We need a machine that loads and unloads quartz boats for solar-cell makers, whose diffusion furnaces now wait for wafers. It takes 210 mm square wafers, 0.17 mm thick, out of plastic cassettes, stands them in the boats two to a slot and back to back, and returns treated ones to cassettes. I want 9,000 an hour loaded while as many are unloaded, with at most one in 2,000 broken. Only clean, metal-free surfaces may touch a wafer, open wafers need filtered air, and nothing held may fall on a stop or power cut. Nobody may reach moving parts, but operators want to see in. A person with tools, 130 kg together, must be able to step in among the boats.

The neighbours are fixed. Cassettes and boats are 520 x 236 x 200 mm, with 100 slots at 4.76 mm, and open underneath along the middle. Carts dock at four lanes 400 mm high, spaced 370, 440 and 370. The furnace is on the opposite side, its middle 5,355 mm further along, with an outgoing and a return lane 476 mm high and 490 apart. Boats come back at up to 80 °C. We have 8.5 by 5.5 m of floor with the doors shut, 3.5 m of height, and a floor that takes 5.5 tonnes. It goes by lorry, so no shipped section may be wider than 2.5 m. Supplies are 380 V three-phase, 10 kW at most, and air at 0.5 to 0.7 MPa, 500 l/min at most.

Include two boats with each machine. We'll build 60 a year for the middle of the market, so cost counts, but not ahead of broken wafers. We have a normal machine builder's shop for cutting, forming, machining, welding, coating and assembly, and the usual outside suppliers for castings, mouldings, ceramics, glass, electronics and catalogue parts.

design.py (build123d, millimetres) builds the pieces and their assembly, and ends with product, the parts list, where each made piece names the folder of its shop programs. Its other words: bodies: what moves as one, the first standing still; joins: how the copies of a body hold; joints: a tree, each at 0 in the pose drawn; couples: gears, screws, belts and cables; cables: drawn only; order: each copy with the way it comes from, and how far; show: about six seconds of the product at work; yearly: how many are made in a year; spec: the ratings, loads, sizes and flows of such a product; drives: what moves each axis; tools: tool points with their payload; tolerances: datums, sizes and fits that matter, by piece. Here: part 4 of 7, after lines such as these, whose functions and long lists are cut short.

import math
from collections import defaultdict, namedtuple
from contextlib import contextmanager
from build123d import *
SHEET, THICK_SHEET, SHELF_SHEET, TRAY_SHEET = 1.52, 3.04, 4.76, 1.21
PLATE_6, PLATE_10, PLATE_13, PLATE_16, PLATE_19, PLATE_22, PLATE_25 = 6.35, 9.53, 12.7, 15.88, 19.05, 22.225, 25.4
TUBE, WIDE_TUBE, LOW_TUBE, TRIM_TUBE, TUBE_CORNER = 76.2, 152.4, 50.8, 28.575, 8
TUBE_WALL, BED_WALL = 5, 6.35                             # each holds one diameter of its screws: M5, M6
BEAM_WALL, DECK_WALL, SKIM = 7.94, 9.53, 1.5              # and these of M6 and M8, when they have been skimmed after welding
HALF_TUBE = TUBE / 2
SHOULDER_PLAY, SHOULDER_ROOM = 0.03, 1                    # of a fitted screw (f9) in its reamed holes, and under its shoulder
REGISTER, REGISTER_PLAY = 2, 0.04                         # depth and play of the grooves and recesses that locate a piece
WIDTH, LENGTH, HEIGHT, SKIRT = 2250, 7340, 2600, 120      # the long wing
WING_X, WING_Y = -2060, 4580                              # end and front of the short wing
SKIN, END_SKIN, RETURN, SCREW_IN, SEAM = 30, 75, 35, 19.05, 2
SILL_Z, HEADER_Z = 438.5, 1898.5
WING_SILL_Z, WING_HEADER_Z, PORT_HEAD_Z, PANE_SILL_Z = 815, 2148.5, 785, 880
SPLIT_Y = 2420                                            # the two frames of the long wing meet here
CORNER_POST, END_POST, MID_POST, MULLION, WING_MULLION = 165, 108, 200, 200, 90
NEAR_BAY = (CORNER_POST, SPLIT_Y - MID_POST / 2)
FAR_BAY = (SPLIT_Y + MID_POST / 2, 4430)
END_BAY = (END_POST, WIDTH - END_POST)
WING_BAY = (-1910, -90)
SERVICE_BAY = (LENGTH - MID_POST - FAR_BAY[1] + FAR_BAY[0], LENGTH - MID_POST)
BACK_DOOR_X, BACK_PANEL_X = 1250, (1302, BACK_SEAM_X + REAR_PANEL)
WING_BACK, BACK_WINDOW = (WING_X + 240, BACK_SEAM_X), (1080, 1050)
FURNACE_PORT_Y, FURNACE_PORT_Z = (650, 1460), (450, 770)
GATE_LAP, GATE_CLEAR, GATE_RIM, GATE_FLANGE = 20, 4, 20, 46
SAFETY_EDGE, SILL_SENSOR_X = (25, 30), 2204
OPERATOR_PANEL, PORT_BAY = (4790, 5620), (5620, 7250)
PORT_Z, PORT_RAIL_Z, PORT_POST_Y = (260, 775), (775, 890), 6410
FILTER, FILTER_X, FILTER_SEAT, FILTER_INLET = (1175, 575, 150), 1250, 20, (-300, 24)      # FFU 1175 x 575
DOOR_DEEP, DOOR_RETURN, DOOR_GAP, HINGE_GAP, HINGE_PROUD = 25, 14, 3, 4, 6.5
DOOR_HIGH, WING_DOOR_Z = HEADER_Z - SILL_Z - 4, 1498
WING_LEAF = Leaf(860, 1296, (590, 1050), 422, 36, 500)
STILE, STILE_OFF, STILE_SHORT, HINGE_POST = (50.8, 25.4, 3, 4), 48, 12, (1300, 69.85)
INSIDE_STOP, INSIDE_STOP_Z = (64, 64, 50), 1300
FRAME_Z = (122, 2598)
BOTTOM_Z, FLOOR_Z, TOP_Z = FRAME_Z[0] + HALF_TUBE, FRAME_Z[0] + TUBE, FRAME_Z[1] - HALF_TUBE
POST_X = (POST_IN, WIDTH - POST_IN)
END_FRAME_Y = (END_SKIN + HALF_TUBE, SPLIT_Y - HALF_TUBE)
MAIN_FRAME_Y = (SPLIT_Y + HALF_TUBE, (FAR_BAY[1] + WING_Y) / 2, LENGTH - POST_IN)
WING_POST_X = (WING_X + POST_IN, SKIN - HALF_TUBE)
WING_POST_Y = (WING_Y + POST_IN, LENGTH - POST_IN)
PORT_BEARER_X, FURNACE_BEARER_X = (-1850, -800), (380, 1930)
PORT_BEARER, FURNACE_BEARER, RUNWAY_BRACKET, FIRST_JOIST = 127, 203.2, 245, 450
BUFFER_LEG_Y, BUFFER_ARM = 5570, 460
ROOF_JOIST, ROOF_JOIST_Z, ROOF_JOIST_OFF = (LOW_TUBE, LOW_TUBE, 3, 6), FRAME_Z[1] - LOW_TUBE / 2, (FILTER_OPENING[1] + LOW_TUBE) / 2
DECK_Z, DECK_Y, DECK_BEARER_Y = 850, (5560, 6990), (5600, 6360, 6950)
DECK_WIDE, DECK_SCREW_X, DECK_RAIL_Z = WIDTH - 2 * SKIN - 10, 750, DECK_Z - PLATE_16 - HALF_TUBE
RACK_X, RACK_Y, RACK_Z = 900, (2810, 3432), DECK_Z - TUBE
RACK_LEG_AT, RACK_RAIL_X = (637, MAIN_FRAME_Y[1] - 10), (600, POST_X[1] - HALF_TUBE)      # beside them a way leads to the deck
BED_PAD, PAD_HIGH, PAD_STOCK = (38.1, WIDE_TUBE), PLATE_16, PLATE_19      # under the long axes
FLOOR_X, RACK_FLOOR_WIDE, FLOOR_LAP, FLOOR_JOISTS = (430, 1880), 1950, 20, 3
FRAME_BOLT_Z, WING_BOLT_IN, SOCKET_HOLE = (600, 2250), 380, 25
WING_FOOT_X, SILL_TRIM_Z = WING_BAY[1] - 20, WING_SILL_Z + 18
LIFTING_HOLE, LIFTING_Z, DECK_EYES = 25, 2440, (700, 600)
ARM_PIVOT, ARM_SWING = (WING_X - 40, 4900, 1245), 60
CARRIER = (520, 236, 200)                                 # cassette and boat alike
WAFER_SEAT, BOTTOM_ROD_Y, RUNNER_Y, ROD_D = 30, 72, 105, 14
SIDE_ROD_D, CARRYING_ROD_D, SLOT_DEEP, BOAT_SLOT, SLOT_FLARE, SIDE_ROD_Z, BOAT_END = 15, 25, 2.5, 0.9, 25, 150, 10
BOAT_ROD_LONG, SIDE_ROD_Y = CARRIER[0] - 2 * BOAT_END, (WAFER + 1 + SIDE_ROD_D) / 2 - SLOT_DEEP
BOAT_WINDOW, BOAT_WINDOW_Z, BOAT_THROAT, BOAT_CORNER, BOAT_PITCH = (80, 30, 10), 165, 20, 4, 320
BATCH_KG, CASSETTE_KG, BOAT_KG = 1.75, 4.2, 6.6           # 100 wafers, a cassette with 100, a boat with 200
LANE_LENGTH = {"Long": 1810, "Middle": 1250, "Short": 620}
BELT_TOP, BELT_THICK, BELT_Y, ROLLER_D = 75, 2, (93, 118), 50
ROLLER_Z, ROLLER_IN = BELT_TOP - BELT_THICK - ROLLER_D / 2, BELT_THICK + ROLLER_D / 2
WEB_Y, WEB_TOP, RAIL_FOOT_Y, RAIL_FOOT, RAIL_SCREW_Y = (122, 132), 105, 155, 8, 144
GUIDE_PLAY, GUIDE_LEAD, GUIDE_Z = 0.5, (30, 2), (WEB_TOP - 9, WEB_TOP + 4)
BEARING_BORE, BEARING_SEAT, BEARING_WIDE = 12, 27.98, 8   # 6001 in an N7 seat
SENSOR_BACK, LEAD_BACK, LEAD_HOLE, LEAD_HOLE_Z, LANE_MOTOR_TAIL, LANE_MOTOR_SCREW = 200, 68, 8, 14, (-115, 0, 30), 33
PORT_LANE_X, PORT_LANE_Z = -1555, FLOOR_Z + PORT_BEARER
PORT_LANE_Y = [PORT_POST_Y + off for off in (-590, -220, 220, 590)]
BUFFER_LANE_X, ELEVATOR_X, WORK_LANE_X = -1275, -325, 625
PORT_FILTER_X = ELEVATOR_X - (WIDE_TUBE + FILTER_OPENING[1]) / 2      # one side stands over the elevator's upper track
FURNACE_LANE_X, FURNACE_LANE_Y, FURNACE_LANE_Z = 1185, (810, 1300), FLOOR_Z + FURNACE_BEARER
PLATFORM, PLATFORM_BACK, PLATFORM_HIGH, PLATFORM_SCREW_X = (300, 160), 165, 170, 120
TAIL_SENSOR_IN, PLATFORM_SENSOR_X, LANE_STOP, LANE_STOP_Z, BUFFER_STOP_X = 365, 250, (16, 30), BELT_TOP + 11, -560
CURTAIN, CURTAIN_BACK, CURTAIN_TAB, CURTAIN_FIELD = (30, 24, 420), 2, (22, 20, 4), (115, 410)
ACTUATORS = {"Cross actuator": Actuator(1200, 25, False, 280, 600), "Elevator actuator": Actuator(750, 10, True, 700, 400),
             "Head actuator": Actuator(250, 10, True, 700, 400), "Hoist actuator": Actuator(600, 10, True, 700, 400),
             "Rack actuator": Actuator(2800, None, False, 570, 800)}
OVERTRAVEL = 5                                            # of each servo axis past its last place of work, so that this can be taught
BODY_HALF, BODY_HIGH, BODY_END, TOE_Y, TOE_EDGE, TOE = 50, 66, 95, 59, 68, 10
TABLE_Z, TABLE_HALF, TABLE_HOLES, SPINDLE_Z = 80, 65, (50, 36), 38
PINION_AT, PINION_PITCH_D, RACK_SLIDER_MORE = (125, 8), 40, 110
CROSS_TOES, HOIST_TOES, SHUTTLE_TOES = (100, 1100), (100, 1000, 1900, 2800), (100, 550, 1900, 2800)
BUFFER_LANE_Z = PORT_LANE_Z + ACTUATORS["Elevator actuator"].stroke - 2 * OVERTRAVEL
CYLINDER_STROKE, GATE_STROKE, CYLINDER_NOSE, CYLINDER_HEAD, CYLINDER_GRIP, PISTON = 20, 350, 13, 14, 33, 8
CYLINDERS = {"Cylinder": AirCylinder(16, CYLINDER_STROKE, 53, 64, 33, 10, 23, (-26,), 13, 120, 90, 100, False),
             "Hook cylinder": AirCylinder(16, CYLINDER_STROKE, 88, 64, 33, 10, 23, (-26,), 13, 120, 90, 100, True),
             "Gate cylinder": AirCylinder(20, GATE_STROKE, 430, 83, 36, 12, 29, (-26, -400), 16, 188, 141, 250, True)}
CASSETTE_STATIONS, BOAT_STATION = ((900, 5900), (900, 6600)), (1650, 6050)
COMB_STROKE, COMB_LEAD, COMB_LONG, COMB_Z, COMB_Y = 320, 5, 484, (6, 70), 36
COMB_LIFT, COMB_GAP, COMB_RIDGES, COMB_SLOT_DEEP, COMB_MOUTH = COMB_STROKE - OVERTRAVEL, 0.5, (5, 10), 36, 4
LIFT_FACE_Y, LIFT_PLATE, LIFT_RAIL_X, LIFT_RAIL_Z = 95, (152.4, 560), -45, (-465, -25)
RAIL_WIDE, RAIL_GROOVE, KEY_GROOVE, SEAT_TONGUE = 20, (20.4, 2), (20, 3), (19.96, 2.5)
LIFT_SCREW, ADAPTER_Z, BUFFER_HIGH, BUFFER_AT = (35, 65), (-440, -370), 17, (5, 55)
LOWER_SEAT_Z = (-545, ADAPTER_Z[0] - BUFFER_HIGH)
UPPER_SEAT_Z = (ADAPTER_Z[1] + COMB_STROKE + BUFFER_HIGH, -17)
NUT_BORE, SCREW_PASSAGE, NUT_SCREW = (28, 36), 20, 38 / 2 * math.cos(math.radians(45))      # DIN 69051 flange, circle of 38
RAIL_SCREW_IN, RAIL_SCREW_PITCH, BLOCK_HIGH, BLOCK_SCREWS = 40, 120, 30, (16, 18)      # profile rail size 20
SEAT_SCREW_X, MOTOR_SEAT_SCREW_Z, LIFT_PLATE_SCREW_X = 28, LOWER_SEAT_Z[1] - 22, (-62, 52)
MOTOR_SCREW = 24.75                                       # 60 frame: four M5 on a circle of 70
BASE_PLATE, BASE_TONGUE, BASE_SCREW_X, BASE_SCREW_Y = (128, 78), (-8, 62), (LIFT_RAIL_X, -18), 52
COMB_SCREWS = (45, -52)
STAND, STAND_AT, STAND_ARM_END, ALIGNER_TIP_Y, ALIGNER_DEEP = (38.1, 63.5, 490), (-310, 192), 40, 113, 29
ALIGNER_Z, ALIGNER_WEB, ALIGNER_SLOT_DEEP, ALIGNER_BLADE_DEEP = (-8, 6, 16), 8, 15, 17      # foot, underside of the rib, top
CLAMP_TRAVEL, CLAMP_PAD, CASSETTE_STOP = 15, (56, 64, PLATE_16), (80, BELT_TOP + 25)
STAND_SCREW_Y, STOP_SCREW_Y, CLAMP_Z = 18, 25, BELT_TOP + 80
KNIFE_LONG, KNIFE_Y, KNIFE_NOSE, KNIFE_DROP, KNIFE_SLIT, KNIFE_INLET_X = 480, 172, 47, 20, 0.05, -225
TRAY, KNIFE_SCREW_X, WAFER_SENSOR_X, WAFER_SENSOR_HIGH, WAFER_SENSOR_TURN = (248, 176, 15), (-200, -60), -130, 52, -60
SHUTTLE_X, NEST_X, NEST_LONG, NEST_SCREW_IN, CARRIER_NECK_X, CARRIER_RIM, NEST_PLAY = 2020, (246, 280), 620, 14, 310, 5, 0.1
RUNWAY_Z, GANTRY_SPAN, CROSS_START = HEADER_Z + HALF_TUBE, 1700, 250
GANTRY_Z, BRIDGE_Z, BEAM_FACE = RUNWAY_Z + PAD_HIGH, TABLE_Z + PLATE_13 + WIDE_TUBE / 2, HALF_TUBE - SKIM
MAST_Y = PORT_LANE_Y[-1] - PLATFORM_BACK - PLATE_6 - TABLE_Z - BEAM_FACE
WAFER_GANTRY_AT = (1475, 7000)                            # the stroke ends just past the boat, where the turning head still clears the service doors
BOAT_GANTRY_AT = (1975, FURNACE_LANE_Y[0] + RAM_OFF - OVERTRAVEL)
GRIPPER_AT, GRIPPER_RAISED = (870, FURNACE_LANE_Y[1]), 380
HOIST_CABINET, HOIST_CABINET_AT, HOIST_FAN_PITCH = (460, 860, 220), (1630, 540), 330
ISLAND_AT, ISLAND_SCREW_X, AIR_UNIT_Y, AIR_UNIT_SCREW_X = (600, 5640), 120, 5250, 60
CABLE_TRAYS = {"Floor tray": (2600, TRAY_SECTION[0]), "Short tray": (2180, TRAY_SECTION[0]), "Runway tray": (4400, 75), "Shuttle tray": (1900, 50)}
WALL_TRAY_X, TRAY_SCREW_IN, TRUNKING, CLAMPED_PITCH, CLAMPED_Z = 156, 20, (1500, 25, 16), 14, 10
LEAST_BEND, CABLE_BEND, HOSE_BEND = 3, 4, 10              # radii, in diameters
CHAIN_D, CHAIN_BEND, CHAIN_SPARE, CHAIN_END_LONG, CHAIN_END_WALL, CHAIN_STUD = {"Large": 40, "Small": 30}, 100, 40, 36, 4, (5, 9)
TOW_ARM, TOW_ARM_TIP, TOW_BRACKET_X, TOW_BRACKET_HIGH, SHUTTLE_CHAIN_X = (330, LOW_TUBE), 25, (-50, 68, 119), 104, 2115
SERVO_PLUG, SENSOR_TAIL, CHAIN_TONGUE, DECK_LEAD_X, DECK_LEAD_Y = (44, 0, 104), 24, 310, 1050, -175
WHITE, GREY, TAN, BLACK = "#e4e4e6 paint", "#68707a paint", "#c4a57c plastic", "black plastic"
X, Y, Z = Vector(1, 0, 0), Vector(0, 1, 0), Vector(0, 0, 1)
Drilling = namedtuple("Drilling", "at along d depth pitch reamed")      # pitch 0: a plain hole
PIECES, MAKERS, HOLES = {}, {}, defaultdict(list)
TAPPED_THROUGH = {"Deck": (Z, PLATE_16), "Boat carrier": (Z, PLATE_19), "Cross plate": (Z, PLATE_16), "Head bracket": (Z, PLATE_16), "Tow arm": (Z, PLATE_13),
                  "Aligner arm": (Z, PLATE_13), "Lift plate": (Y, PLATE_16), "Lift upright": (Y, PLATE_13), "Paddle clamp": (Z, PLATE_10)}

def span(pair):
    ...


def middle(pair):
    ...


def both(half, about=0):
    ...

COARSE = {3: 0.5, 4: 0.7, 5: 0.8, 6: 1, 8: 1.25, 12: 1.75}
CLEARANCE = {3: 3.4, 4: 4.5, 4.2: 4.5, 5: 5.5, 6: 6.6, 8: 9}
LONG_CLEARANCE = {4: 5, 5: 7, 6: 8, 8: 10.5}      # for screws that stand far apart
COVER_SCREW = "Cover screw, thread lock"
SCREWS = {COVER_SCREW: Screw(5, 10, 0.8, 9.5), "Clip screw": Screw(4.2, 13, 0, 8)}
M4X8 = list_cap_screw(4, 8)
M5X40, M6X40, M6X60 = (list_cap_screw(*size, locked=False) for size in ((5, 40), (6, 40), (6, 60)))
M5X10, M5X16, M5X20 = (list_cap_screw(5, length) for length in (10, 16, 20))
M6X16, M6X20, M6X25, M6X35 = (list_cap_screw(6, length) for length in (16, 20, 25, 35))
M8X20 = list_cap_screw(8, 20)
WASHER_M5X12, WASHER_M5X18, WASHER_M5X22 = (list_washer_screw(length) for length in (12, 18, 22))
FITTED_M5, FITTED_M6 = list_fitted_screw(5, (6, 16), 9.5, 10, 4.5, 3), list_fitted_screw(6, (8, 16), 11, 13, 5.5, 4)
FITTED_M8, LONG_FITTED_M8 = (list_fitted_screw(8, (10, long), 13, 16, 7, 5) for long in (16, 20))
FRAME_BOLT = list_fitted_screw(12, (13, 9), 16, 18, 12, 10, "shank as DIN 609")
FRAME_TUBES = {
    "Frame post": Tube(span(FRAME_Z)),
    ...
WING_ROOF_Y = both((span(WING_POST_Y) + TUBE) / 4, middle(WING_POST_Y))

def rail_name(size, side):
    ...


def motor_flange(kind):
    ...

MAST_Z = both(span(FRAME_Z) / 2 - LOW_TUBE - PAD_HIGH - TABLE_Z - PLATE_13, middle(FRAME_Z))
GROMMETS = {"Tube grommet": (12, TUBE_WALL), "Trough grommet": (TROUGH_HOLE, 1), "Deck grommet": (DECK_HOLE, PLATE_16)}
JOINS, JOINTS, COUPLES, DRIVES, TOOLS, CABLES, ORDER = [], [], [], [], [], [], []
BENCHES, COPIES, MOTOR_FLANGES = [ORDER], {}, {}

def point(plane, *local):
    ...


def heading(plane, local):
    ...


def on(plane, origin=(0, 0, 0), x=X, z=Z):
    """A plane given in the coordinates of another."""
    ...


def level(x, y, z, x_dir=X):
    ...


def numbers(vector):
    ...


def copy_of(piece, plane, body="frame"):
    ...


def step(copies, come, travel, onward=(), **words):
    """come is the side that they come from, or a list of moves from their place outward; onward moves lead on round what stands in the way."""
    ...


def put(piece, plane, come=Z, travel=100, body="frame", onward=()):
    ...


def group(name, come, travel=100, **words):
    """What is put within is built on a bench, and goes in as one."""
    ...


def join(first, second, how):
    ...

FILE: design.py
def drill(copy, start, along, d, depth, pitch=0, reamed=False):
    axes = (copy.plane.x_dir, copy.plane.y_dir, copy.plane.z_dir)
    at, way = Vector(*((start - copy.plane.origin).dot(a) for a in axes)), Vector(*(along.dot(a) for a in axes))
    across, thick = TAPPED_THROUGH.get(copy.piece, (Vector(), 0))
    if pitch and abs(way.dot(across)) > 0.5:
        depth = thick
    hole = Drilling(tuple(numbers(at)), tuple(numbers(way)), d, round(depth, 2), pitch, reamed)
    if hole not in HOLES[copy.piece]:
        HOLES[copy.piece].append(hole)
        if pitch and "bought" in PIECES[copy.piece]:
            PIECES[copy.piece].setdefault("threads", []).append({"male": False, "d": d, "pitch": pitch, "from": numbers(at), "to": numbers(at + way * depth)})


def fasten(name, spots, out, through, into, grip, head_room=0, further=5, onward=(), far_apart=False):
    """Screws at spots on the face of the piece that they go into (None: the frame); out points to their heads, and grip is what they clamp."""
    screw, copies = SCREWS[name], []
    clearance = screw.shoulder[0] if screw.shoulder else (LONG_CLEARANCE if far_apart or (spots[-1] - spots[0]).length > 400 else CLEARANCE)[screw.d]
    for spot in spots:
        seat, nut = spot + out * grip, into or structure_at(spot - out)
        copies.append(copy_of(name, Plane(seat, z_dir=out), nut.body))
        for clamped in through:
            drill(clamped, seat, -out, clearance, grip, reamed=bool(screw.shoulder))
        if screw.shoulder:
            drill(nut, spot, -out, clearance, round(screw.shoulder[1] - grip + SHOULDER_ROOM), reamed=True)
        if head_room:
            drill(through[0], seat + out * head_room, -out, screw.head + 1, head_room)
        drill(nut, spot, -out, screw.d if screw.pitch else 3.2, screw.length - grip + 3 * screw.pitch, screw.pitch)
    step(copies, out, screw.length + head_room + further, onward)


def screw_in(piece, plane, into, depth, onward=()):
    """A bought piece with a thread of its own."""
    thread = PIECES[piece]["threads"][0]
    drill(into, plane.origin, -plane.z_dir, thread["d"], depth, thread["pitch"])
    return put(piece, plane, plane.z_dir, 5 - thread["to"][2], into.body, onward)


def fit_grommet(piece, plane, into):
    drill(into, plane.origin, -plane.z_dir, *GROMMETS[piece])
    join(put(piece, plane, plane.z_dir, 25), into, "snap")


def grid(plane, xs, ys, z=0):
    return [point(plane, x, y, z) for x in xs for y in ys]


def joint(name, kind, carrier, at, axis, travel=None, **words):
    """The body that a joint moves has the joint's name."""
    JOINTS.append({"name": name, "type": kind, "on": carrier, "moves": name, "at": numbers(at), "axis": numbers(axis), **({"range": list(travel)} if travel else {}), **words})


def drive(name, case, output, rated, speed, brake=False, peak=3):
    DRIVES.append({"joint": name, "by": [case.name, output.name], "rated": rated, "peak": round(peak * rated, 1), "speed": speed, "brake": brake})


def carries(copy, at, kg):
    TOOLS.append({"on": copy.name, "at": numbers(at), "payload_kg": kg})


# Diameter and finish of each kind of line. A cylinder's loom is its two hoses and its reed switch lead in spiral wrap.
MAINS_CABLE, DRIVE_FEED, POWER_LEAD = ((d, "black rubber") for d in (16, 10, 8))      # 5 x 4, 4 x 2.5 and 3 x 1.5 mm2
EARTH_WIRE, SERVO_CABLE = (4, "#8fb820 plastic"), (9, "#e07018 plastic")
BUS_CABLE, SAFETY_CABLE, SENSOR_LEAD = (7, "#6a3c8c plastic"), (6, "#707478 plastic"), (4, "#707478 plastic")
AIR_MAIN, AIR_LOOM, CABLE_TIE = (12, "#2a7fd0 plastic"), (10, "#2a7fd0 plastic"), (1.5, BLACK)


def to(spot, *axes):
    """Moves that reach a spot along one axis after the other."""
    return [(axis, spot.dot(axis)) for axis in axes]


Leg = namedtuple("Leg", "body start end way length bends")      # bends: at its start, at its end


def legs_of(moves):
    """A move is a point, an (axis, value) to run to, or the body on which the line goes on."""
    body, corners = "frame", []
    for move in moves:
        if isinstance(move, str):
            body = move
            continue
        at = move if isinstance(move, Vector) else corners[-1][1] + move[0] * (move[1] - corners[-1][1].dot(move[0]))
        if not corners or (at - corners[-1][1]).length > 0.5:
            corners.append((body, at))
    bodies = [None, *(body for body, at in corners), None]
    return [Leg(body, start, end, (end - start).normalized(), (end - start).length, (before == body, after == body))
            for (body, start), (other, end), before, after in zip(corners, corners[1:], bodies, bodies[3:]) if body == other]


def lay(kind, *moves):
    """A line with rounded corners, which hangs free between bodies. A leg that is too short for two bends is taken in one sweep."""
    (d, finish), legs, through = kind, legs_of(moves), []
    for leg in sorted(legs, key=lambda leg: leg.length):
        k = legs.index(leg)
        if all(leg.bends) and leg.length < 2 * LEAST_BEND * d and legs[k - 1].way.dot(legs[k + 1].way) > -0.5:
            del legs[k]
    radius, room = (HOSE_BEND if kind is AIR_MAIN else CABLE_BEND) * d, [0.98 * leg.length / max(sum(leg.bends), 1) for leg in legs]
    for k, leg in enumerate(legs):
        for at, side, bend in zip((leg.start, leg.end), (-1, 1), leg.bends):
            if bend:
                swept = (at - (legs[k + 1].start if side > 0 else legs[k - 1].end)).length
                at -= leg.way * side * min(room[k], room[k + side], radius + swept / 2)
            through.append([leg.body, numbers(at), numbers(leg.way)])
    CABLES.append({"d": d, "finish": finish, "through": through})


# ------------------------------------------------------------------ frames
STRUCTURE = []      # frame tubes, their pads and the deck: copy, middle, half sizes
MULLIONS = {}       # by the name of their bay
SHUTTLE_BED = level(SHUTTLE_X, BOAT_STATION[1] + BOAT_PITCH / 2 + OVERTRAVEL, DECK_Z, -Y)
HEAD_BEDS, HOIST_BEDS = ([on(level(*at, GANTRY_Z, way), (0, y, 0)) for y in (0, GANTRY_SPAN)] for at, way in ((WAFER_GANTRY_AT, -X), (BOAT_GANTRY_AT, Y)))
ELEVATOR_BEDS = [Plane(Vector(ELEVATOR_X, MAST_Y + OVERTRAVEL, z) + up * (LOW_TUBE + PAD_HIGH), -Y, up) for z, up in zip(FRAME_Z, (Z, -Z))]


def structure_at(spot):
    return next(copy for copy, centre, half in STRUCTURE if all(abs(d) < h for d, h in zip(spot - centre, half)))


def weld_tube(frame, name, centre, along, come, up=Z):
    """Sets a tube into a frame and welds it to those that it butts on."""
    tube, plane = FRAME_TUBES[name], Plane(centre, along, up)
    half = [abs(v) / 2 for v in heading(plane, Vector(*tube[:3]))]
    copy = put(name, plane, come, 200)
    for other, other_centre, other_half in frame:
        laps = sorted(a + b - abs(d) for a, b, d in zip(half, other_half, plane.origin - other_centre))
        if laps[0] > -0.01 and laps[1] > 20:
            join(copy, other, "weld")
    frame.append((copy, plane.origin, half))
    STRUCTURE.append(frame[-1])
    return copy


def weld_side(frame, x, posts, rails):
    """One long wall: its posts (name, y), and between them rails (name, heights)."""
    out = X if x in (POST_X[1], WING_POST_X[1]) else -X
    for k, (post, y) in enumerate(posts):
        facing = Y * math.copysign(1, SPLIT_Y - y) if post == "Joint post" else out
        upright = weld_tube(frame, post, (x, y, middle(FRAME_Z)), Z, out, up=facing)
        for side in (X, -X):      # for the pin of a lifting shackle
            drill(upright, Vector(x, y, LIFTING_Z) + side * HALF_TUBE, -side, LIFTING_HOLE, TUBE_WALL)
        if k < len(rails):
            for z in rails[k][1]:
                weld_tube(frame, rails[k][0], (x, (y + posts[k + 1][1]) / 2, z), Z.cross(out), out)


def stand_on_feet(spots):
    for x, y in spots:
        under = structure_at(Vector(x, y, BOTTOM_Z))
        plate = join(put("Foot plate", level(x, y, FRAME_Z[0]), -Z, 40), under, "weld")
        drill(plate, plate.plane.origin, -Z, 20, PLATE_22, 2.5)
        if under.plane.x_dir != Z:
            drill(under, Vector(x, y, FRAME_Z[0]), Z, 22, TUBE_WALL)
    step([copy_of("Levelling foot", level(x, y, 0)) for x, y in spots], -Z, 90)


def weld_pads(beds, toes):
    for bed in beds:
        for toe in toes:
            copy = join(put("Bed pad", on(bed, (toe, 0, 0)), bed.z_dir, 40), structure_at(point(bed, toe, 0, -PAD_HIGH - 1)), "weld")
            STRUCTURE.append((copy, point(bed, toe, 0, -PAD_HIGH / 2), [abs(v) / 2 for v in heading(bed, Vector(*BED_PAD, PAD_HIGH))]))


def weld_floor_joists(frame, bay):
    """Evenly spaced between two cross rails, they bear whoever walks on the floor. Gives their y."""
    places = [bay[0] + span(bay) * (k + 1) / (FLOOR_JOISTS + 1) for k in range(FLOOR_JOISTS)]
    for y in places:
        weld_tube(frame, "Floor joist", (WIDTH / 2, y, FLOOR_Z - LOW_TUBE / 2), X, X)
    return places


def weld_floor(name, x, joists):
    """A floor sheet, stitch-welded to the cross rails and joists at these y."""
    floor = put(name, level(x, middle(joists), FLOOR_Z), Z, 60)
    for y in joists:
        join(floor, structure_at(Vector(x, y, BOTTOM_Z)), "weld")
    return floor


def build_frames():
    walls, plain, centre = (BOTTOM_Z, SILL_Z, HEADER_Z, TOP_Z), (BOTTOM_Z, HEADER_Z, TOP_Z), WIDTH / 2
    runways = (BOAT_GANTRY_AT[0], BOAT_GANTRY_AT[0] - GANTRY_SPAN)
    brackets = both((span(POST_X) - TUBE - RUNWAY_BRACKET) / 2, centre)

    with group("main frame", Z):
        frame, posts, far_bay = [], list(zip(("Joint post", "Frame post", "Frame post"), MAIN_FRAME_Y)), middle(MAIN_FRAME_Y[:2])
        weld_side(frame, POST_X[0], posts, [("Far bay rail", walls), ("Cell rail", (*plain, DECK_RAIL_Z))])
        for y, top in zip(MAIN_FRAME_Y, (TOP_Z, TOP_Z - LOW_TUBE)):      # the roof joists pass over the second
            for z in (BOTTOM_Z, top):
                weld_tube(frame, "Cross rail", (centre, y, z), X, X)
        for y, z in zip(MAIN_FRAME_Y, (DECK_Z - HALF_TUBE, HEADER_Z)):
            weld_tube(frame, "Cross rail", (centre, y, z), X, X)
        for y in DECK_BEARER_Y:
            weld_tube(frame, "Deck bearer", (centre, y, DECK_RAIL_Z + SKIM), X, X)
        for z in plain:
            weld_tube(frame, "Wall cross rail", (centre, MAIN_FRAME_Y[2], z), -X, X)
        for y in (WAFER_GANTRY_AT[1], WAFER_GANTRY_AT[1] - GANTRY_SPAN):
            weld_tube(frame, "Cell runway", (centre, y, HEADER_Z), X, X)
        joists = weld_floor_joists(frame, MAIN_FRAME_Y[:2])
        weld_side(frame, POST_X[1], posts, [("Far bay rail", plain), ("Cell rail", (*walls, DECK_RAIL_Z))])
        for x in brackets:
            weld_tube(frame, "Runway bracket", (x, MAIN_FRAME_Y[0], HEADER_Z), X, -Y)
        weld_tube(frame, "Rack rail", (middle(RACK_RAIL_X), MAIN_FRAME_Y[1], DECK_Z - HALF_TUBE), X, Y)
        for x, z in (*((x, HEADER_Z) for x in runways), (SHUTTLE_X, DECK_Z - PAD_HIGH - HALF_TUBE)):
            weld_tube(frame, "Far runway", (x, far_bay, z), Y, Z)
        for x in both(middle(NEST_X), RACK_X):
            weld_tube(frame, "Rack beam", (x, far_bay, RACK_Z - HALF_TUBE), Y, -Z)
        for x in both(ROOF_JOIST_OFF, FILTER_X):
            weld_tube(frame, "Main roof joist", (x, middle(MAIN_FRAME_Y[::2]), ROOF_JOIST_Z), Y, Z)
        floor = weld_floor("Rack floor sheet", centre, (*MAIN_FRAME_Y[:2], *joists))
        join(weld_tube(frame, "Rack leg", (*RACK_LEG_AT, (FLOOR_Z + THICK_SHEET + RACK_Z - TUBE) / 2), Z, Y, up=X), floor, "weld")
        for beds, toes in ((HEAD_BEDS, CROSS_TOES), (HOIST_BEDS, HOIST_TOES[2:]), ([SHUTTLE_BED], SHUTTLE_TOES[2:])):
            weld_pads(beds, toes)
        jamb = on_wall(BACK, BACK_DOOR_X + (SEAM + STILE[0]) / 2, DOORS["back door"].z, SKIN - STILE[1] / 2)
        weld_hinges("pin", weld_tube(frame, "Back jamb", jamb.origin, Z, Y, up=Y), "back door")
        weld_cover("Back panel", BACK, middle(BACK_PANEL_X))
        MULLIONS.update(far=weld_cover("Button mullion", FRONT, middle(FAR_BAY)), service=weld_cover("Button mullion", REAR, middle(SERVICE_BAY)))
        stand_on_feet([(x, y) for x in POST_X for y in MAIN_FRAME_Y])

    with group("end frame", -Y):
        frame, posts, near_bay = [], list(zip(("Frame post", "Joint post"), END_FRAME_Y)), middle(END_FRAME_Y)
        weld_side(frame, POST_X[0], posts, [("Near bay rail", walls)])
        for z in walls:
            weld_tube(frame, "Wall cross rail", (centre, END_FRAME_Y[0], z), X, X)
        for y, z in ((END_FRAME_Y[1], BOTTOM_Z), (END_FRAME_Y[1], TOP_Z), (END_FRAME_Y[0] + FIRST_JOIST, BOTTOM_Z)):
            weld_tube(frame, "Cross rail", (centre, y, z), X, X)
        joists = weld_floor_joists(frame, (END_FRAME_Y[0] + FIRST_JOIST, END_FRAME_Y[1]))
        weld_side(frame, POST_X[1], posts, [("Near bay rail", plain)])
        for x in brackets:
            weld_tube(frame, "Runway bracket", (x, END_FRAME_Y[1], HEADER_Z), X, Y)
        for x in runways:
            weld_tube(frame, "Near runway", (x, near_bay, HEADER_Z), Y, Z)
        for x in FURNACE_BEARER_X:
            weld_tube(frame, "Furnace lane bearer", (x, near_bay + FIRST_JOIST / 2, FURNACE_LANE_Z - FURNACE_BEARER / 2), Y, Z)
        weld_tube(frame, "Gate hanger", (POST_X[1] - HALF_TUBE + LOW_TUBE / 2, middle(FURNACE_PORT_Y), (BOTTOM_Z + HEADER_Z) / 2), Z, X, up=X)
        for x in both(ROOF_JOIST_OFF, FILTER_X):
            weld_tube(frame, "End roof joist", (x, near_bay, ROOF_JOIST_Z), Y, Z)
        floor = weld_floor("Floor sheet", middle(FLOOR_X), (*END_FRAME_Y, END_FRAME_Y[0] + FIRST_JOIST, *joists))
        join(put("Hoist cabinet", Plane((*HOIST_CABINET_AT, FLOOR_Z + THICK_SHEET + HOIST_CABINET[1] / 2), -X, Y), Z, 60), floor, "weld")
        weld_pads(HOIST_BEDS, HOIST_TOES[:2])
        for number, x in enumerate(both((span(END_BAY) + SEAM + STILE[1]) / 2, centre), 1):
            post = weld_tube(frame, "Hinge post", (x, END_SKIN - HINGE_POST[1] / 2, (SILL_Z + HEADER_Z) / 2), Z, -Y, up=X)
            weld_hinges("pin", post, f"end door {number}")
        for piece, up, rails in (("End header", 1, (HEADER_Z, TOP_Z)), ("End kick panel", -1, (SILL_Z, BOTTOM_Z))):
            cover = put(piece, Plane((centre, 0, rails[0]), X * up, -Y), -Y, 150)
            for z in rails:
                join(cover, structure_at(Vector(centre, END_FRAME_Y[0], z)), "weld")
        MULLIONS.update(near=weld_cover("Button mullion", FRONT, middle(NEAR_BAY)))
        stand_on_feet([(x, y) for x in POST_X for y in END_FRAME_Y])
    bolt_frames([Vector(x, SPLIT_Y, z) for x in POST_X for z in FRAME_BOLT_Z], -Y)

    with group("wing frame", -X):
        frame, posts, across, along = [], [("Frame post", y) for y in WING_POST_Y], middle(WING_POST_X), middle(WING_POST_Y)
        weld_side(frame, WING_POST_X[0], posts, [("Wing side rail", (BOTTOM_Z, PORT_HEAD_Z, WING_HEADER_Z, TOP_Z))])
        weld_tube(frame, "Port post", (WING_POST_X[0], PORT_POST_Y, (BOTTOM_Z + PORT_HEAD_Z) / 2), Z, -X, up=X)
        weld_tube(frame, "Jamb", (WING_X + SHEET + HALF_TUBE, ARM_PIVOT[1], (PORT_HEAD_Z + WING_HEADER_Z) / 2), Z, -X, up=X)
        weld_tube(frame, "Pane sill", (WING_POST_X[0], (ARM_PIVOT[1] + WING_POST_Y[1]) / 2, PANE_SILL_Z), Y, X)
        for y, header in zip(WING_POST_Y, ([WING_HEADER_Z], [])):
            for z in (BOTTOM_Z, WING_SILL_Z, *header, TOP_Z):
                weld_tube(frame, "Wing cross rail", (across, y, z), X, X)
        weld_side(frame, WING_POST_X[1], posts, [("Wing side rail", (BOTTOM_Z, TOP_Z))])
        for x in both((WING_MULLION + WING_LEAF.width) / 2 + DOOR_GAP, middle(WING_BAY)):
            trim = put("Sill trim", level(x, WING_Y + SKIN - TRIM_TUBE / 2, SILL_TRIM_Z), -Y)
            join(trim, structure_at(Vector(x, WING_POST_Y[0], WING_SILL_Z)), "weld")
        weld_tube(frame, "Elevator track", (ELEVATOR_X, along, FRAME_Z[0] + LOW_TUBE / 2), Y, Z)
        weld_tube(frame, "Elevator track", (ELEVATOR_X, along, FRAME_Z[1] - LOW_TUBE / 2), Y, Z, up=-Z)
        weld_tube(frame, "Wing roof joist", (PORT_FILTER_X - ROOF_JOIST_OFF, along, ROOF_JOIST_Z), Y, Z)
        for x in PORT_BEARER_X:
            weld_tube(frame, "Port lane bearer", (x, along, PORT_LANE_Z - PORT_BEARER / 2), Y, Z)
            weld_tube(frame, "Buffer leg", (x, BUFFER_LEG_Y, (PORT_LANE_Z + BUFFER_LANE_Z - TUBE) / 2), Z, Z, up=X)
            weld_tube(frame, "Buffer arm", (x, BUFFER_LEG_Y + (BUFFER_ARM - TUBE) / 2, BUFFER_LANE_Z - HALF_TUBE), Y, Z)
        weld_pads(ELEVATOR_BEDS, CROSS_TOES)
        for name, wall, ends in (("Port rail cover", PORT_END, PORT_BAY), ("Operator panel", PORT_END, OPERATOR_PANEL), ("Operator kick panel", PORT_END, OPERATOR_PANEL),
                                 ("Wing header", WING_FRONT, WING_BAY), ("Wing kick panel", BACK, WING_BACK), ("Wing back panel", BACK, WING_BACK)):
            weld_cover(name, wall, middle(ends))
        sheet = put("Wing roof sheet", level(across, WING_ROOF_Y[0], FRAME_Z[1]))
        for x in WING_POST_X:
            join(sheet, structure_at(Vector(x, WING_ROOF_Y[0], TOP_Z)), "weld")
        weld_cover("Port kick panel", PORT_END, middle(PORT_BAY), rows=[0])
        weld_hinges("pin", weld_cover("Wing mullion", WING_FRONT, middle(WING_BAY)), "wing door 1", "wing door 2")
        stand_on_feet([(x, y) for x in (WING_POST_X[0], WING_FOOT_X) for y in WING_POST_Y])
        glaze("Back window", on_wall(BACK, middle(WING_BACK), WING_DOOR_Z), COPIES["Wing back panel-1"], 200)
    bolt_frames([Vector(SKIN, y, z) for y in both(span(WING_POST_Y) / 2 - WING_BOLT_IN, along) for z in (BOTTOM_Z, TOP_Z)], X)


def bolt_frames(spots, out):
    """Fitted bolts clamp and locate the two walls that meet, which are reamed together; key and socket pass through the far walls."""
    for spot in spots:
        for side in (out, -out):
            tube = structure_at(spot + side)
            drill(tube, spot, side, SCREWS[FRAME_BOLT].shoulder[0], TUBE_WALL, reamed=True)
            drill(tube, spot + side * TUBE, -side, SOCKET_HOLE, TUBE_WALL)
    for piece, side in ((FRAME_BOLT, out), ("Frame nut", -out)):
        step([copy_of(piece, Plane(spot + side * TUBE_WALL, z_dir=side)) for spot in spots], side, 110)


# ------------------------------------------------------------------ lanes, actuators and cylinders
def fit_bearing(plane, shaft, housing_body, come, travel):
    inner, outer = copy_of("Bearing inner ring", plane, shaft.body), copy_of("Bearing outer ring", plane, housing_body)
    step([inner, outer], come, travel)
    join(inner, shaft, "press")
    return outer


def fit_lane(name, size, plane, feet, way_out, seat=None, sensed=None, stop=None, curtain=False):
    """A twin-belt lane along x, driven at its +x end. With a stop at the other end it has a second sensor there; a light curtain stands on its first feet."""
    body, idler, reach = seat.body if seat else "frame", f"{name} idler", LANE_LENGTH[size] / 2 - ROLLER_IN
    head, tail = on(plane, (reach, 0, ROLLER_Z), X, -Y), on(plane, (-reach, 0, ROLLER_Z), X, -Y)
    with group(name, way_out):
        roller = put("Drive roller", head, body=name)
        belts = [copy_of(f"{size} belt", on(plane, (0, side * middle(BELT_Y), ROLLER_Z)), body) for side in (1, -1)]
        BENCHES[-1].append({"put": [belt.name for belt in belts], "in_place": "wound"})      # endless, and stretched over the pulleys' rims
        axle, shell = copy_of("Idler axle", tail, body), copy_of("Idler roller", tail, idler)
        step([axle, shell], Y, 280)
        ring = fit_bearing(on(head, (0, 0, -WEB_Y[0]), X, -Z), roller, body, Y, 60)
        rails = {side: put(rail_name(size, side), plane, Y * side, 100, body) for side in (1, -1)}
        join(ring, rails[1], "press")
        gearbox = on(head, (0, 0, WEB_Y[1]))
        case, sleeve = copy_of("Lane motor case", gearbox, body), copy_of("Lane motor shaft", gearbox, name)
        step([case, sleeve], -Y, 60)
        fasten(M5X16, grid(gearbox, [0], both(LANE_MOTOR_SCREW)), -Y, [case], rails[-1], 8)
        sensed = sensed or [reach - SENSOR_BACK, *[TAIL_SENSOR_IN - LANE_LENGTH[size] / 2] * bool(stop)]
        sensors = [screw_in("Lane sensor", on(plane, (x, WEB_Y[1], BELT_TOP + 9), X, Y), rails[1], span(WEB_Y)) for x in sensed]
        if stop:
            screw_in("Lane stop", on(plane, (stop, WEB_Y[0], LANE_STOP_Z), X, -Y), rails[1], span(WEB_Y))
    socket = point(gearbox, *LANE_MOTOR_TAIL) + Y * 4
    for sensor in sensors:
        lay(SENSOR_LEAD, body, point(sensor.plane, 0, 0, SENSOR_TAIL), point(sensor.plane, 0, 0, SENSOR_TAIL + 18), *to(point(plane, reach - LEAD_BACK, 0, LEAD_HOLE_Z), Z, X),
            *to(socket - X * 16, Y, X, Z), socket)
    for side, rail in rails.items():
        spots = grid(plane, feet, [side * RAIL_SCREW_Y])
        if curtain:
            column = put(f"Light curtain {'sender' if side > 0 else 'receiver'}", on(plane, (feet[0], side * RAIL_FOOT_Y, 0)), -X, 800)
            fasten(M6X20, [spots.pop(0)], Z, [column, rail], seat, RAIL_FOOT + CURTAIN_TAB[2], further=WEB_TOP, far_apart=True)
        fasten(M6X16, spots, Z, [rail], seat, RAIL_FOOT, further=WEB_TOP, far_apart=curtain)
        join(put(f"{size} lane guide", on(plane, x=X * side), Z, 30, body), rail, "snap")
    joint(name, "hinge", body, head.origin, Y)
    joint(idler, "hinge", body, tail.origin, Y)
    COUPLES.extend({"follows": idler, "drive": name, "between": [shell.name, roller.name], "belt": belt.name} for belt in belts)
    drive(name, case, sleeve, 2.4, 600, peak=1.5)
    return belts


def fit_actuator(kind, name, plane, position, toes, seat=None, onward=()):
    """A bought axis with its slider so far along; a support only carries the body of that name."""
    body, unit = seat.body if seat else "frame", ACTUATORS.get(kind)
    profile, slider = copy_of(f"{kind} body", plane, body), copy_of(f"{kind} slider", on(plane, (position, 0, 0)), name)
    parts, rotor_name = [profile, slider], f"{name} rotor"
    if unit:
        joint(name, "slide", body, point(slider.plane, 0, 0, SPINDLE_Z), plane.x_dir, (-position, unit.stroke - position))
        if unit.lead:
            rotor = copy_of(f"{kind} spindle", on(plane, (0, 0, SPINDLE_Z), Z, X), rotor_name)
            motor, MOTOR_FLANGES[name] = profile, Plane(plane.location * motor_flange(kind).location)
            ratio, mate = 360 / unit.lead, slider
            parts += [rotor]
        else:
            rotor = copy_of(f"{kind} pinion", on(slider.plane, (*PINION_AT, 0)), rotor_name)
            motor = copy_of(f"{kind} motor", on(slider.plane, (*PINION_AT, TABLE_Z)), name)
            ratio, mate = round(360 / (math.pi * PINION_PITCH_D), 4), profile
            parts += [rotor, motor]
        joint(rotor_name, "hinge", motor.body, rotor.plane.origin, rotor.plane.z_dir)
        COUPLES.append({"follows": rotor_name, "drive": name, "ratio": ratio, "between": [rotor.name, mate.name], "unit": True})
        drive(name, motor, rotor, unit.rated, unit.speed, unit.brake)
    step(parts, plane.z_dir, 50, onward)
    fasten(M6X20, grid(plane, toes, both(TOE_Y)), plane.z_dir, [profile], seat, TOE, further=70)
    return slider


def table_holes(slider):
    return grid(slider.plane, *map(both, TABLE_HOLES), TABLE_Z)


def bolt_to_table(copy, slider, screw, grip, head_room=0):
    fasten(screw, table_holes(slider), slider.plane.z_dir, [copy], slider, grip, head_room)


def fit_cylinder(name, plane, seat, extended=0, stroke=None, kind="Cylinder"):
    unit = CYLINDERS[kind]
    barrel, rod = copy_of(f"{kind} body", plane, seat.body), copy_of(f"{kind} rod", on(plane, (extended, 0, 0)), name)
    step([barrel, rod], plane.z_dir, 30)
    fasten(M5X40, grid(plane, unit.screws_x, both(unit.screws_y)), plane.z_dir, [barrel], seat, CYLINDER_GRIP, unit.high - CYLINDER_GRIP)
    joint(name, "slide", seat.body, point(plane, 0, 0, unit.high / 2), plane.x_dir, (-extended, (stroke or unit.stroke) - extended))
    drive(name, barrel, rod, unit.pull if extended else unit.push, unit.speed, unit.lock, peak=1)
    return rod


def fit_to_rod(piece, plane, rod, screw, grip, head_room=0):
    unit, copy = CYLINDERS[rod.piece.removesuffix(" rod")], put(piece, plane, rod.plane.x_dir, 30, rod.body)
    fasten(screw, grid(rod.plane, [CYLINDER_NOSE], both(unit.screws_y), unit.high / 2), rod.plane.x_dir, [copy], rod, grip, head_room)
    return copy


# ------------------------------------------------------------------ stations
def fit_comb_lift(name, station, deck, kg):
    spindle, adapter_z = f"{name} screw", middle(ADAPTER_Z)
    face = on(station, (0, LIFT_FACE_Y, 0), X, -Y)
    axis = on(station, (*LIFT_SCREW, 0))
    rail_y, rail_bed = LIFT_FACE_Y + RAIL_GROOVE[1], on(face, (0, 0, -RAIL_GROOVE[1]))
    buffer_at = (BUFFER_AT[0] - LIFT_SCREW[0], BUFFER_AT[1] - LIFT_SCREW[1], 0)
    with group(name, -Z, 80):
        plate = put("Lift plate", on(station, (0, LIFT_FACE_Y, -PLATE_16)))
        rail = put("Lift rail", on(station, (LIFT_RAIL_X, rail_y, LIFT_RAIL_Z[0])), -Y, 30)
        fasten(M5X20, grid(rail_bed, [LIFT_RAIL_X], range(LIFT_RAIL_Z[0] + RAIL_SCREW_IN, LIFT_RAIL_Z[1], RAIL_SCREW_PITCH)), -Y, [rail], plate, 9, 8.5)
        carriage = put("Lift block", on(station, (LIFT_RAIL_X, rail_y, adapter_z)), -Z, 220, name)
        adapter = put("Lift adapter", on(axis, (0, 0, ADAPTER_Z[0])), -Y, 60, name)
        fasten(M5X20, grid(rail_bed, both(BLOCK_SCREWS[0], LIFT_RAIL_X), both(BLOCK_SCREWS[1], adapter_z), BLOCK_HIGH), -Y, [adapter], carriage, 14, 13)
        screw, nut = copy_of("Lift ball screw", on(axis, (0, 0, LOWER_SEAT_Z[1])), spindle), copy_of("Lift ball nut", adapter.plane, name)
        step([screw, nut], -Z, 560)
        fasten(M5X20, grid(adapter.plane, both(NUT_SCREW), both(NUT_SCREW)), -Z, [nut], adapter, 10)
        seats = []
        for piece, z, way, screws_z in (("Lift motor seat", LOWER_SEAT_Z[1], -Z, MOTOR_SEAT_SCREW_Z), ("Lift upper seat", UPPER_SEAT_Z[0], Z, middle(UPPER_SEAT_Z))):
            ring = fit_bearing(on(axis, (0, 0, z), X, way), screw, "frame", way, 60)
            if way == Z:
                put("Bearing wave washer", on(axis, (0, 0, z + BEARING_WIDE)), Z, 30)
            with group(f"{name} {piece[5:]}", way, 140):
                seats.append(put(piece, on(axis, (0, 0, z))))
                screw_in("Lift buffer", on(seats[-1].plane, buffer_at, X, -way), seats[-1], 10.5)
            if way == -Z:
                join(ring, seats[-1], "press")
            fasten(M6X25, grid(face, both(SEAT_SCREW_X, LIFT_SCREW[0]), [screws_z]), Y, [plate], seats[-1], PLATE_16)
        coupling = join(put("Lift coupling", on(axis, (0, 0, LOWER_SEAT_Z[0] + 15)), -Z, 80, spindle), screw, "clamp")
        flange = on(axis, (0, 0, LOWER_SEAT_Z[0]), X, -Z)
        case, shaft = copy_of("Lift motor case", flange), copy_of("Lift motor shaft", flange, spindle)
        step([case, shaft], -Z, 60)
        join(coupling, shaft, "clamp")
        fasten(M5X16, grid(flange, both(MOTOR_SCREW), both(MOTOR_SCREW)), -Z, [case], seats[0], 8)
        with group(f"{name} uprights", -Y, 130):
            base = put("Lift base plate", on(station, (0, 0, ADAPTER_Z[1])), body=name)
            uprights = [join(put("Lift upright", on(base.plane, (0, side * COMB_Y, PLATE_13), X * side), Z, 30, name), base, "weld") for side in (1, -1)]
        fasten(FITTED_M6, grid(base.plane, BASE_SCREW_X, [BASE_SCREW_Y]), Z, [base], adapter, PLATE_13)
        screw_in("Home sensor", on(face, (LIFT_SCREW[0], middle(ADAPTER_Z), -PLATE_16), X, -Z), plate, PLATE_16)
    fasten(LONG_FITTED_M8, grid(plate.plane, LIFT_PLATE_SCREW_X, [PLATE_16 / 2]), Z, [deck], plate, PLATE_16)
    for side in (1, -1):
        join(put("Fragment tray", on(station, (side, 0, 0), X * side, -Z), Z, 250), deck, "rests")
    combs = [put("Lift comb", on(upright.plane, (0, 0, COMB_Z[1] - ADAPTER_Z[1] - PLATE_13)), Z, 250, name) for upright in uprights]
    for comb, upright in zip(combs, uprights):
        fasten(FITTED_M5, grid(comb.plane, both(COMB_SCREWS[0]), [0], COMB_SCREWS[1]), comb.plane.y_dir, [comb], upright, PLATE_13)
    joint(name, "slide", "frame", carriage.plane.origin, Z, (0, COMB_STROKE))
    joint(spindle, "hinge", "frame", screw.plane.origin, Z)
    COUPLES.append({"follows": spindle, "drive": name, "ratio": 360 / COMB_LEAD, "between": [screw.name, nut.name], "unit": True})
    drive(name, case, shaft, 1400, 250, True)
    carries(combs[0], point(combs[0].plane, 0, 0, -COMB_SLOT_DEEP), kg)


def fit_station(name, spot, deck, kg):
    """Comb lift, wafer sensor and aligner."""
    station = level(*spot, DECK_Z)
    fit_comb_lift(f"{name} comb", station, deck, kg)
    post = put("Aligner post", on(station, (*STAND_AT, 0)), Z, 30)
    fasten(LONG_FITTED_M8, grid(post.plane, [0], both(STAND_SCREW_Y)), -Z, [deck], post, PLATE_16)
    arm = put("Aligner arm", on(post.plane, (0, 0, STAND[2])), Z, 30)
    fasten(FITTED_M8, grid(arm.plane, [0], both(STAND_SCREW_Y)), Z, [arm], post, PLATE_13)
    seat = STAND[2] + PLATE_13
    screw_in("Wafer sensor", on(station, (WAFER_SENSOR_X, STAND_AT[1], seat), X.rotate(Axis.Z, WAFER_SENSOR_TURN)), arm, PLATE_13)
    rod = fit_cylinder(f"{name} aligner", on(station, (0, ALIGNER_TIP_Y + ALIGNER_DEEP + CYLINDER_NOSE, seat), -Y), arm)
    fit_to_rod("Aligner comb", on(station, (0, ALIGNER_TIP_Y, seat + CYLINDERS["Cylinder"].high / 2), -X), rod, WASHER_M5X18, ALIGNER_WEB)
    return station, post, arm


def set_down(copy, supports):
    for support in supports:
        join(copy, support, "rests")
    return copy


def fit_nests(plane, seat=None):
    nests = []
    for side in (1, -1):
        nests.append(put("Boat nest", on(plane, (side * NEST_X[0], 0, 0), X * side), Z, 200, seat.body if seat else "frame"))
        fasten(WASHER_M5X22, grid(nests[-1].plane, [span(NEST_X) / 2], both(NEST_LONG / 2 - NEST_SCREW_IN)), Z, [nests[-1]], seat, PLATE_13, PLATE_13)
    return nests


def set_boat(name, plane, supports, body="frame"):
    """A welded boat; supports are what each of its ends stands on."""
    with group(name, Z, 130):
        ends = [put("Boat end plate", on(plane, (BOAT_ROD_LONG / 2, 0, 0), Y, X), body=body)]
        rods = [copy_of("Boat bottom rod", on(plane, (0, y, ROD_D / 2)), body) for y in both(RUNNER_Y)]
        for piece, off, z in (("Boat carrying rod", BOTTOM_ROD_Y, WAFER_SEAT + SLOT_DEEP - CARRYING_ROD_D / 2), ("Boat slotted rod", SIDE_ROD_Y, SIDE_ROD_Z)):
            rods += [copy_of(piece, on(plane, (0, y, z), Y, X), body) for y in both(off)]
        step(rods, -X, 30)
        ends.append(put("Boat end plate", on(plane, (-BOAT_ROD_LONG / 2, 0, 0), -Y, -X), -X, 30, body))
    for end, under in zip(ends, supports):
        set_down(end, under)
        for rod in rods:
            join(rod, end, "weld")

def build_transfer_cell():
    deck = put("Deck", level(WIDTH / 2, middle(DECK_Y), DECK_Z), [Z * 350, Y * 100, X * -4400])
    STRUCTURE.append((deck, point(deck.plane, 0, 0, -PLATE_16 / 2), (DECK_WIDE / 2, span(DECK_Y) / 2, PLATE_16 / 2)))
    fasten(M8X20, [Vector(x, y, DECK_Z - PLATE_16) for x in both(DECK_SCREW_X, WIDTH / 2) for y in DECK_BEARER_Y], Z, [deck], None, PLATE_16 - 8.5, 8.5)
    for eye in grid(deck.plane, both(DECK_EYES[0]), both(DECK_EYES[1])):      # for M12 eye bolts
        drill(deck, eye, -Z, 12, PLATE_16, COARSE[12])
    loads = []
    for number, spot in enumerate(CASSETTE_STATIONS, 1):
        station, post, arm = fit_station(f"cassette {number}", spot, deck, BATCH_KG)
        stop = put("Cassette stop", on(station, (CARRIER[0] / 2, 0, 0)), Z, 30)
        fasten(M6X35, grid(stop.plane, [PLATE_25 / 2], both(STOP_SCREW_Y)), -Z, [deck], stop, PLATE_16)
        belts = fit_lane(f"work lane {number}", "Middle", level(WORK_LANE_X, spot[1] + GUIDE_PLAY, DECK_Z), [x - BUFFER_LANE_X for x in PORT_BEARER_X], [Z * 240, X * -1400], deck)
        fit_grommet("Deck grommet", level(DECK_LEAD_X, spot[1] + DECK_LEAD_Y, DECK_Z), deck)
        front = CARRIER[1] / 2 + CLAMP_TRAVEL + CLAMP_PAD[2] + CYLINDER_NOSE
        stroke = CLAMP_TRAVEL if number == 1 else CYLINDER_STROKE      # the first station's range ends on its cassette
        rod = fit_cylinder(f"cassette {number} clamp", on(station, (STAND_AT[0] + STAND[0] / 2, front, CLAMP_Z), -Y, X), post, stroke=stroke)
        fit_to_rod("Clamp pad", on(rod.plane, (CYLINDER_NOSE, 0, 0)), rod, WASHER_M5X18, 8, CLAMP_PAD[2] - 8)
        loads.append((station, belts))
    station, post, arm = fit_station("boat", BOAT_STATION, deck, 2 * BATCH_KG)
    knife = put("Air knife", on(station, (0, KNIFE_Y, STAND[2])), -Z, 30)
    fasten(M5X20, grid(knife.plane, KNIFE_SCREW_X, [0]), Z, [arm], knife, PLATE_13)
    island = put("Valve island", level(*ISLAND_AT, DECK_Z), Z, 30)
    fasten(M5X16, grid(island.plane, both(ISLAND_SCREW_X), [0]), Z, [island], deck, 8)

    home = BOAT_STATION[1] + BOAT_PITCH / 2
    slider = fit_actuator("Rack actuator", "boat shuttle", SHUTTLE_BED, OVERTRAVEL, SHUTTLE_TOES)
    carrier = put("Boat carrier", level(BOAT_STATION[0], home, DECK_Z + TABLE_Z), Z, 280, slider.body)
    bracket = put("Shuttle tow bracket", level(SHUTTLE_X, home, DECK_Z + TABLE_Z + PLATE_19), Z, 30, slider.body)
    fasten(M6X35, table_holes(slider), Z, [bracket, carrier], slider, PLATE_19 + PLATE_6)
    reach = CABLE_TRAYS["Shuttle tray"][0] / 2 - TRAY_SCREW_IN
    trough = put("Shuttle tray", level(SHUTTLE_CHAIN_X, MAIN_FRAME_Y[1] + reach, DECK_Z, Y), [Z * 70, Y * -300, Z * 350])
    fasten(COVER_SCREW, grid(trough.plane, [reach], [0]), Z, [trough], None, 1, further=60)
    carries(carrier, point(carrier.plane, 0, 0, PLATE_19), 2 * BOAT_KG)
    nests = fit_nests(on(carrier.plane, (0, 0, PLATE_19 - REGISTER)), carrier)
    set_boat("boat at the comb", on(carrier.plane, (0, -BOAT_PITCH / 2, PLATE_19 - REGISTER + PLATE_13)), [[nest] for nest in nests], slider.body)
    station, belts = loads[0]
    set_down(put("Cassette", on(station, (0, 0, BELT_TOP)), Z, 60), belts)


def build_cassette_wing():
    for number, y in enumerate(PORT_LANE_Y, 1):
        fit_lane(f"port lane {number}", "Long", level(PORT_LANE_X, y, PORT_LANE_Z), [x - PORT_LANE_X for x in PORT_BEARER_X], [Vector(0, 15, 20), X * -1500], curtain=True)
    fit_lane("buffer lane", "Middle", level(BUFFER_LANE_X, PORT_LANE_Y[0], BUFFER_LANE_Z), [x - BUFFER_LANE_X for x in PORT_BEARER_X], [Z * 60], stop=BUFFER_STOP_X)
    name, stroke = "elevator traverse", ACTUATORS["Elevator actuator"].stroke
    sliders = [fit_actuator("Cross actuator", name, ELEVATOR_BEDS[0], OVERTRAVEL, CROSS_TOES, onward=[Z * 1100, Y * 400, X * -2200]),
               fit_actuator("Mast support", name, ELEVATOR_BEDS[1], OVERTRAVEL, CROSS_TOES)]
    tow = level(ELEVATOR_X + WIDE_TUBE / 2 + TOW_ARM[0] - TOW_ARM_TIP, MAST_Y, RUNWAY_Z + 2 * CHAIN_BEND)
    mast = fit_beam("Elevator mast", Plane((ELEVATOR_X, MAST_Y, middle(MAST_Z)), Z, Y), sliders, tow, [Y * -140, X * -200, Z * 300, X * -310, Z * 2100])
    lift = fit_actuator("Elevator actuator", "elevator lift", Plane((ELEVATOR_X, MAST_Y + BEAM_FACE, PORT_LANE_Z + BODY_END - OVERTRAVEL), Z, Y), stroke - OVERTRAVEL,
                        (0, stroke), mast, [Z * 300, X * -310, Z * 2100])
    platform = put("Elevator platform", level(ELEVATOR_X, PORT_LANE_Y[-1], BUFFER_LANE_Z), Y, 40, lift.body)
    bolt_to_table(platform, lift, M6X16, PLATE_6)
    carries(platform, platform.plane.origin, CASSETTE_KG)
    belts = fit_lane("elevator lane", "Short", platform.plane, both(PLATFORM_SCREW_X), [Vector(0, 40, 60), X * -2200], platform, both(PLATFORM_SENSOR_X))
    cassette = set_down(put("Cassette", on(platform.plane, (0, 0, BELT_TOP)), Z, 60, lift.body), belts)
    set_down(put("Wafer batch", on(cassette.plane, (0, 0, WAFER_SEAT)), Z, 200, lift.body), [cassette])


def build_boat_wing():
    under_gripper = GRIPPER_AT[0] - (CARRIER[0] + LANE_STOP[0]) / 2 - FURNACE_LANE_X
    for name, y, stop in zip(("furnace lane", "return lane"), FURNACE_LANE_Y, (None, under_gripper)):
        belts = fit_lane(name, "Long", level(FURNACE_LANE_X, y, FURNACE_LANE_Z), [x - FURNACE_LANE_X for x in FURNACE_BEARER_X], [Z * 100], stop=stop)
        screw_in("Sill sensor", level(SILL_SENSOR_X, y - RUNNER_Y, FLOOR_Z), structure_at(Vector(POST_X[1], y, BOTTOM_Z)), TUBE_WALL)
    set_boat("returned boat", level(*GRIPPER_AT, FURNACE_LANE_Z + BELT_TOP), [belts, belts])
    for y in RACK_Y:
        fit_nests(level(RACK_X, y, RACK_Z))
    hanger = COPIES["Gate hanger-1"]
    front = Vector(hanger.plane.origin.X + LOW_TUBE / 2, middle(FURNACE_PORT_Y), FURNACE_PORT_Z[1] + GATE_LAP + CYLINDER_NOSE + GATE_STROKE)
    rod = fit_cylinder("furnace gate", Plane(front, -Z, X), hanger, GATE_STROKE, kind="Gate cylinder")
    gate = fit_to_rod("Furnace gate", on_wall(REAR, middle(FURNACE_PORT_Y), middle(FURNACE_PORT_Z), SHEET + GATE_CLEAR), rod, WASHER_M5X12, SHEET)
    join(put("Safety edge", on(gate.plane, (0, -span(FURNACE_PORT_Z) / 2 - GATE_LAP, -SAFETY_EDGE[0] / 2), X, -Y), X, 60, gate.body), gate, "glue")
    for y in MAIN_FRAME_Y[:2]:
        screw_in("Inside emergency stop", Plane((POST_X[0], y + HALF_TUBE, INSIDE_STOP_Z), -X, Y), structure_at(Vector(POST_X[0], y, INSIDE_STOP_Z)), TUBE_WALL)


# ------------------------------------------------------------------ gantries
def fit_beam(piece, plane, sliders, tow, way_out):
    """A box beam with a foot welded on for each slider, and an arm for its drag chain."""
    body = sliders[0].body
    with group(f"{body} beam", way_out):
        beam = put(piece, plane, body=body)
        feet = [join(put("Beam foot", on(slider.plane, (0, 0, TABLE_Z)), -slider.plane.z_dir, 30, body), beam, "weld") for slider in sliders]
        join(put("Tow arm", tow, Z, 30, body), beam, "weld")
    for foot, slider in zip(feet, sliders):
        bolt_to_table(foot, slider, M6X20, PLATE_13)
    return beam
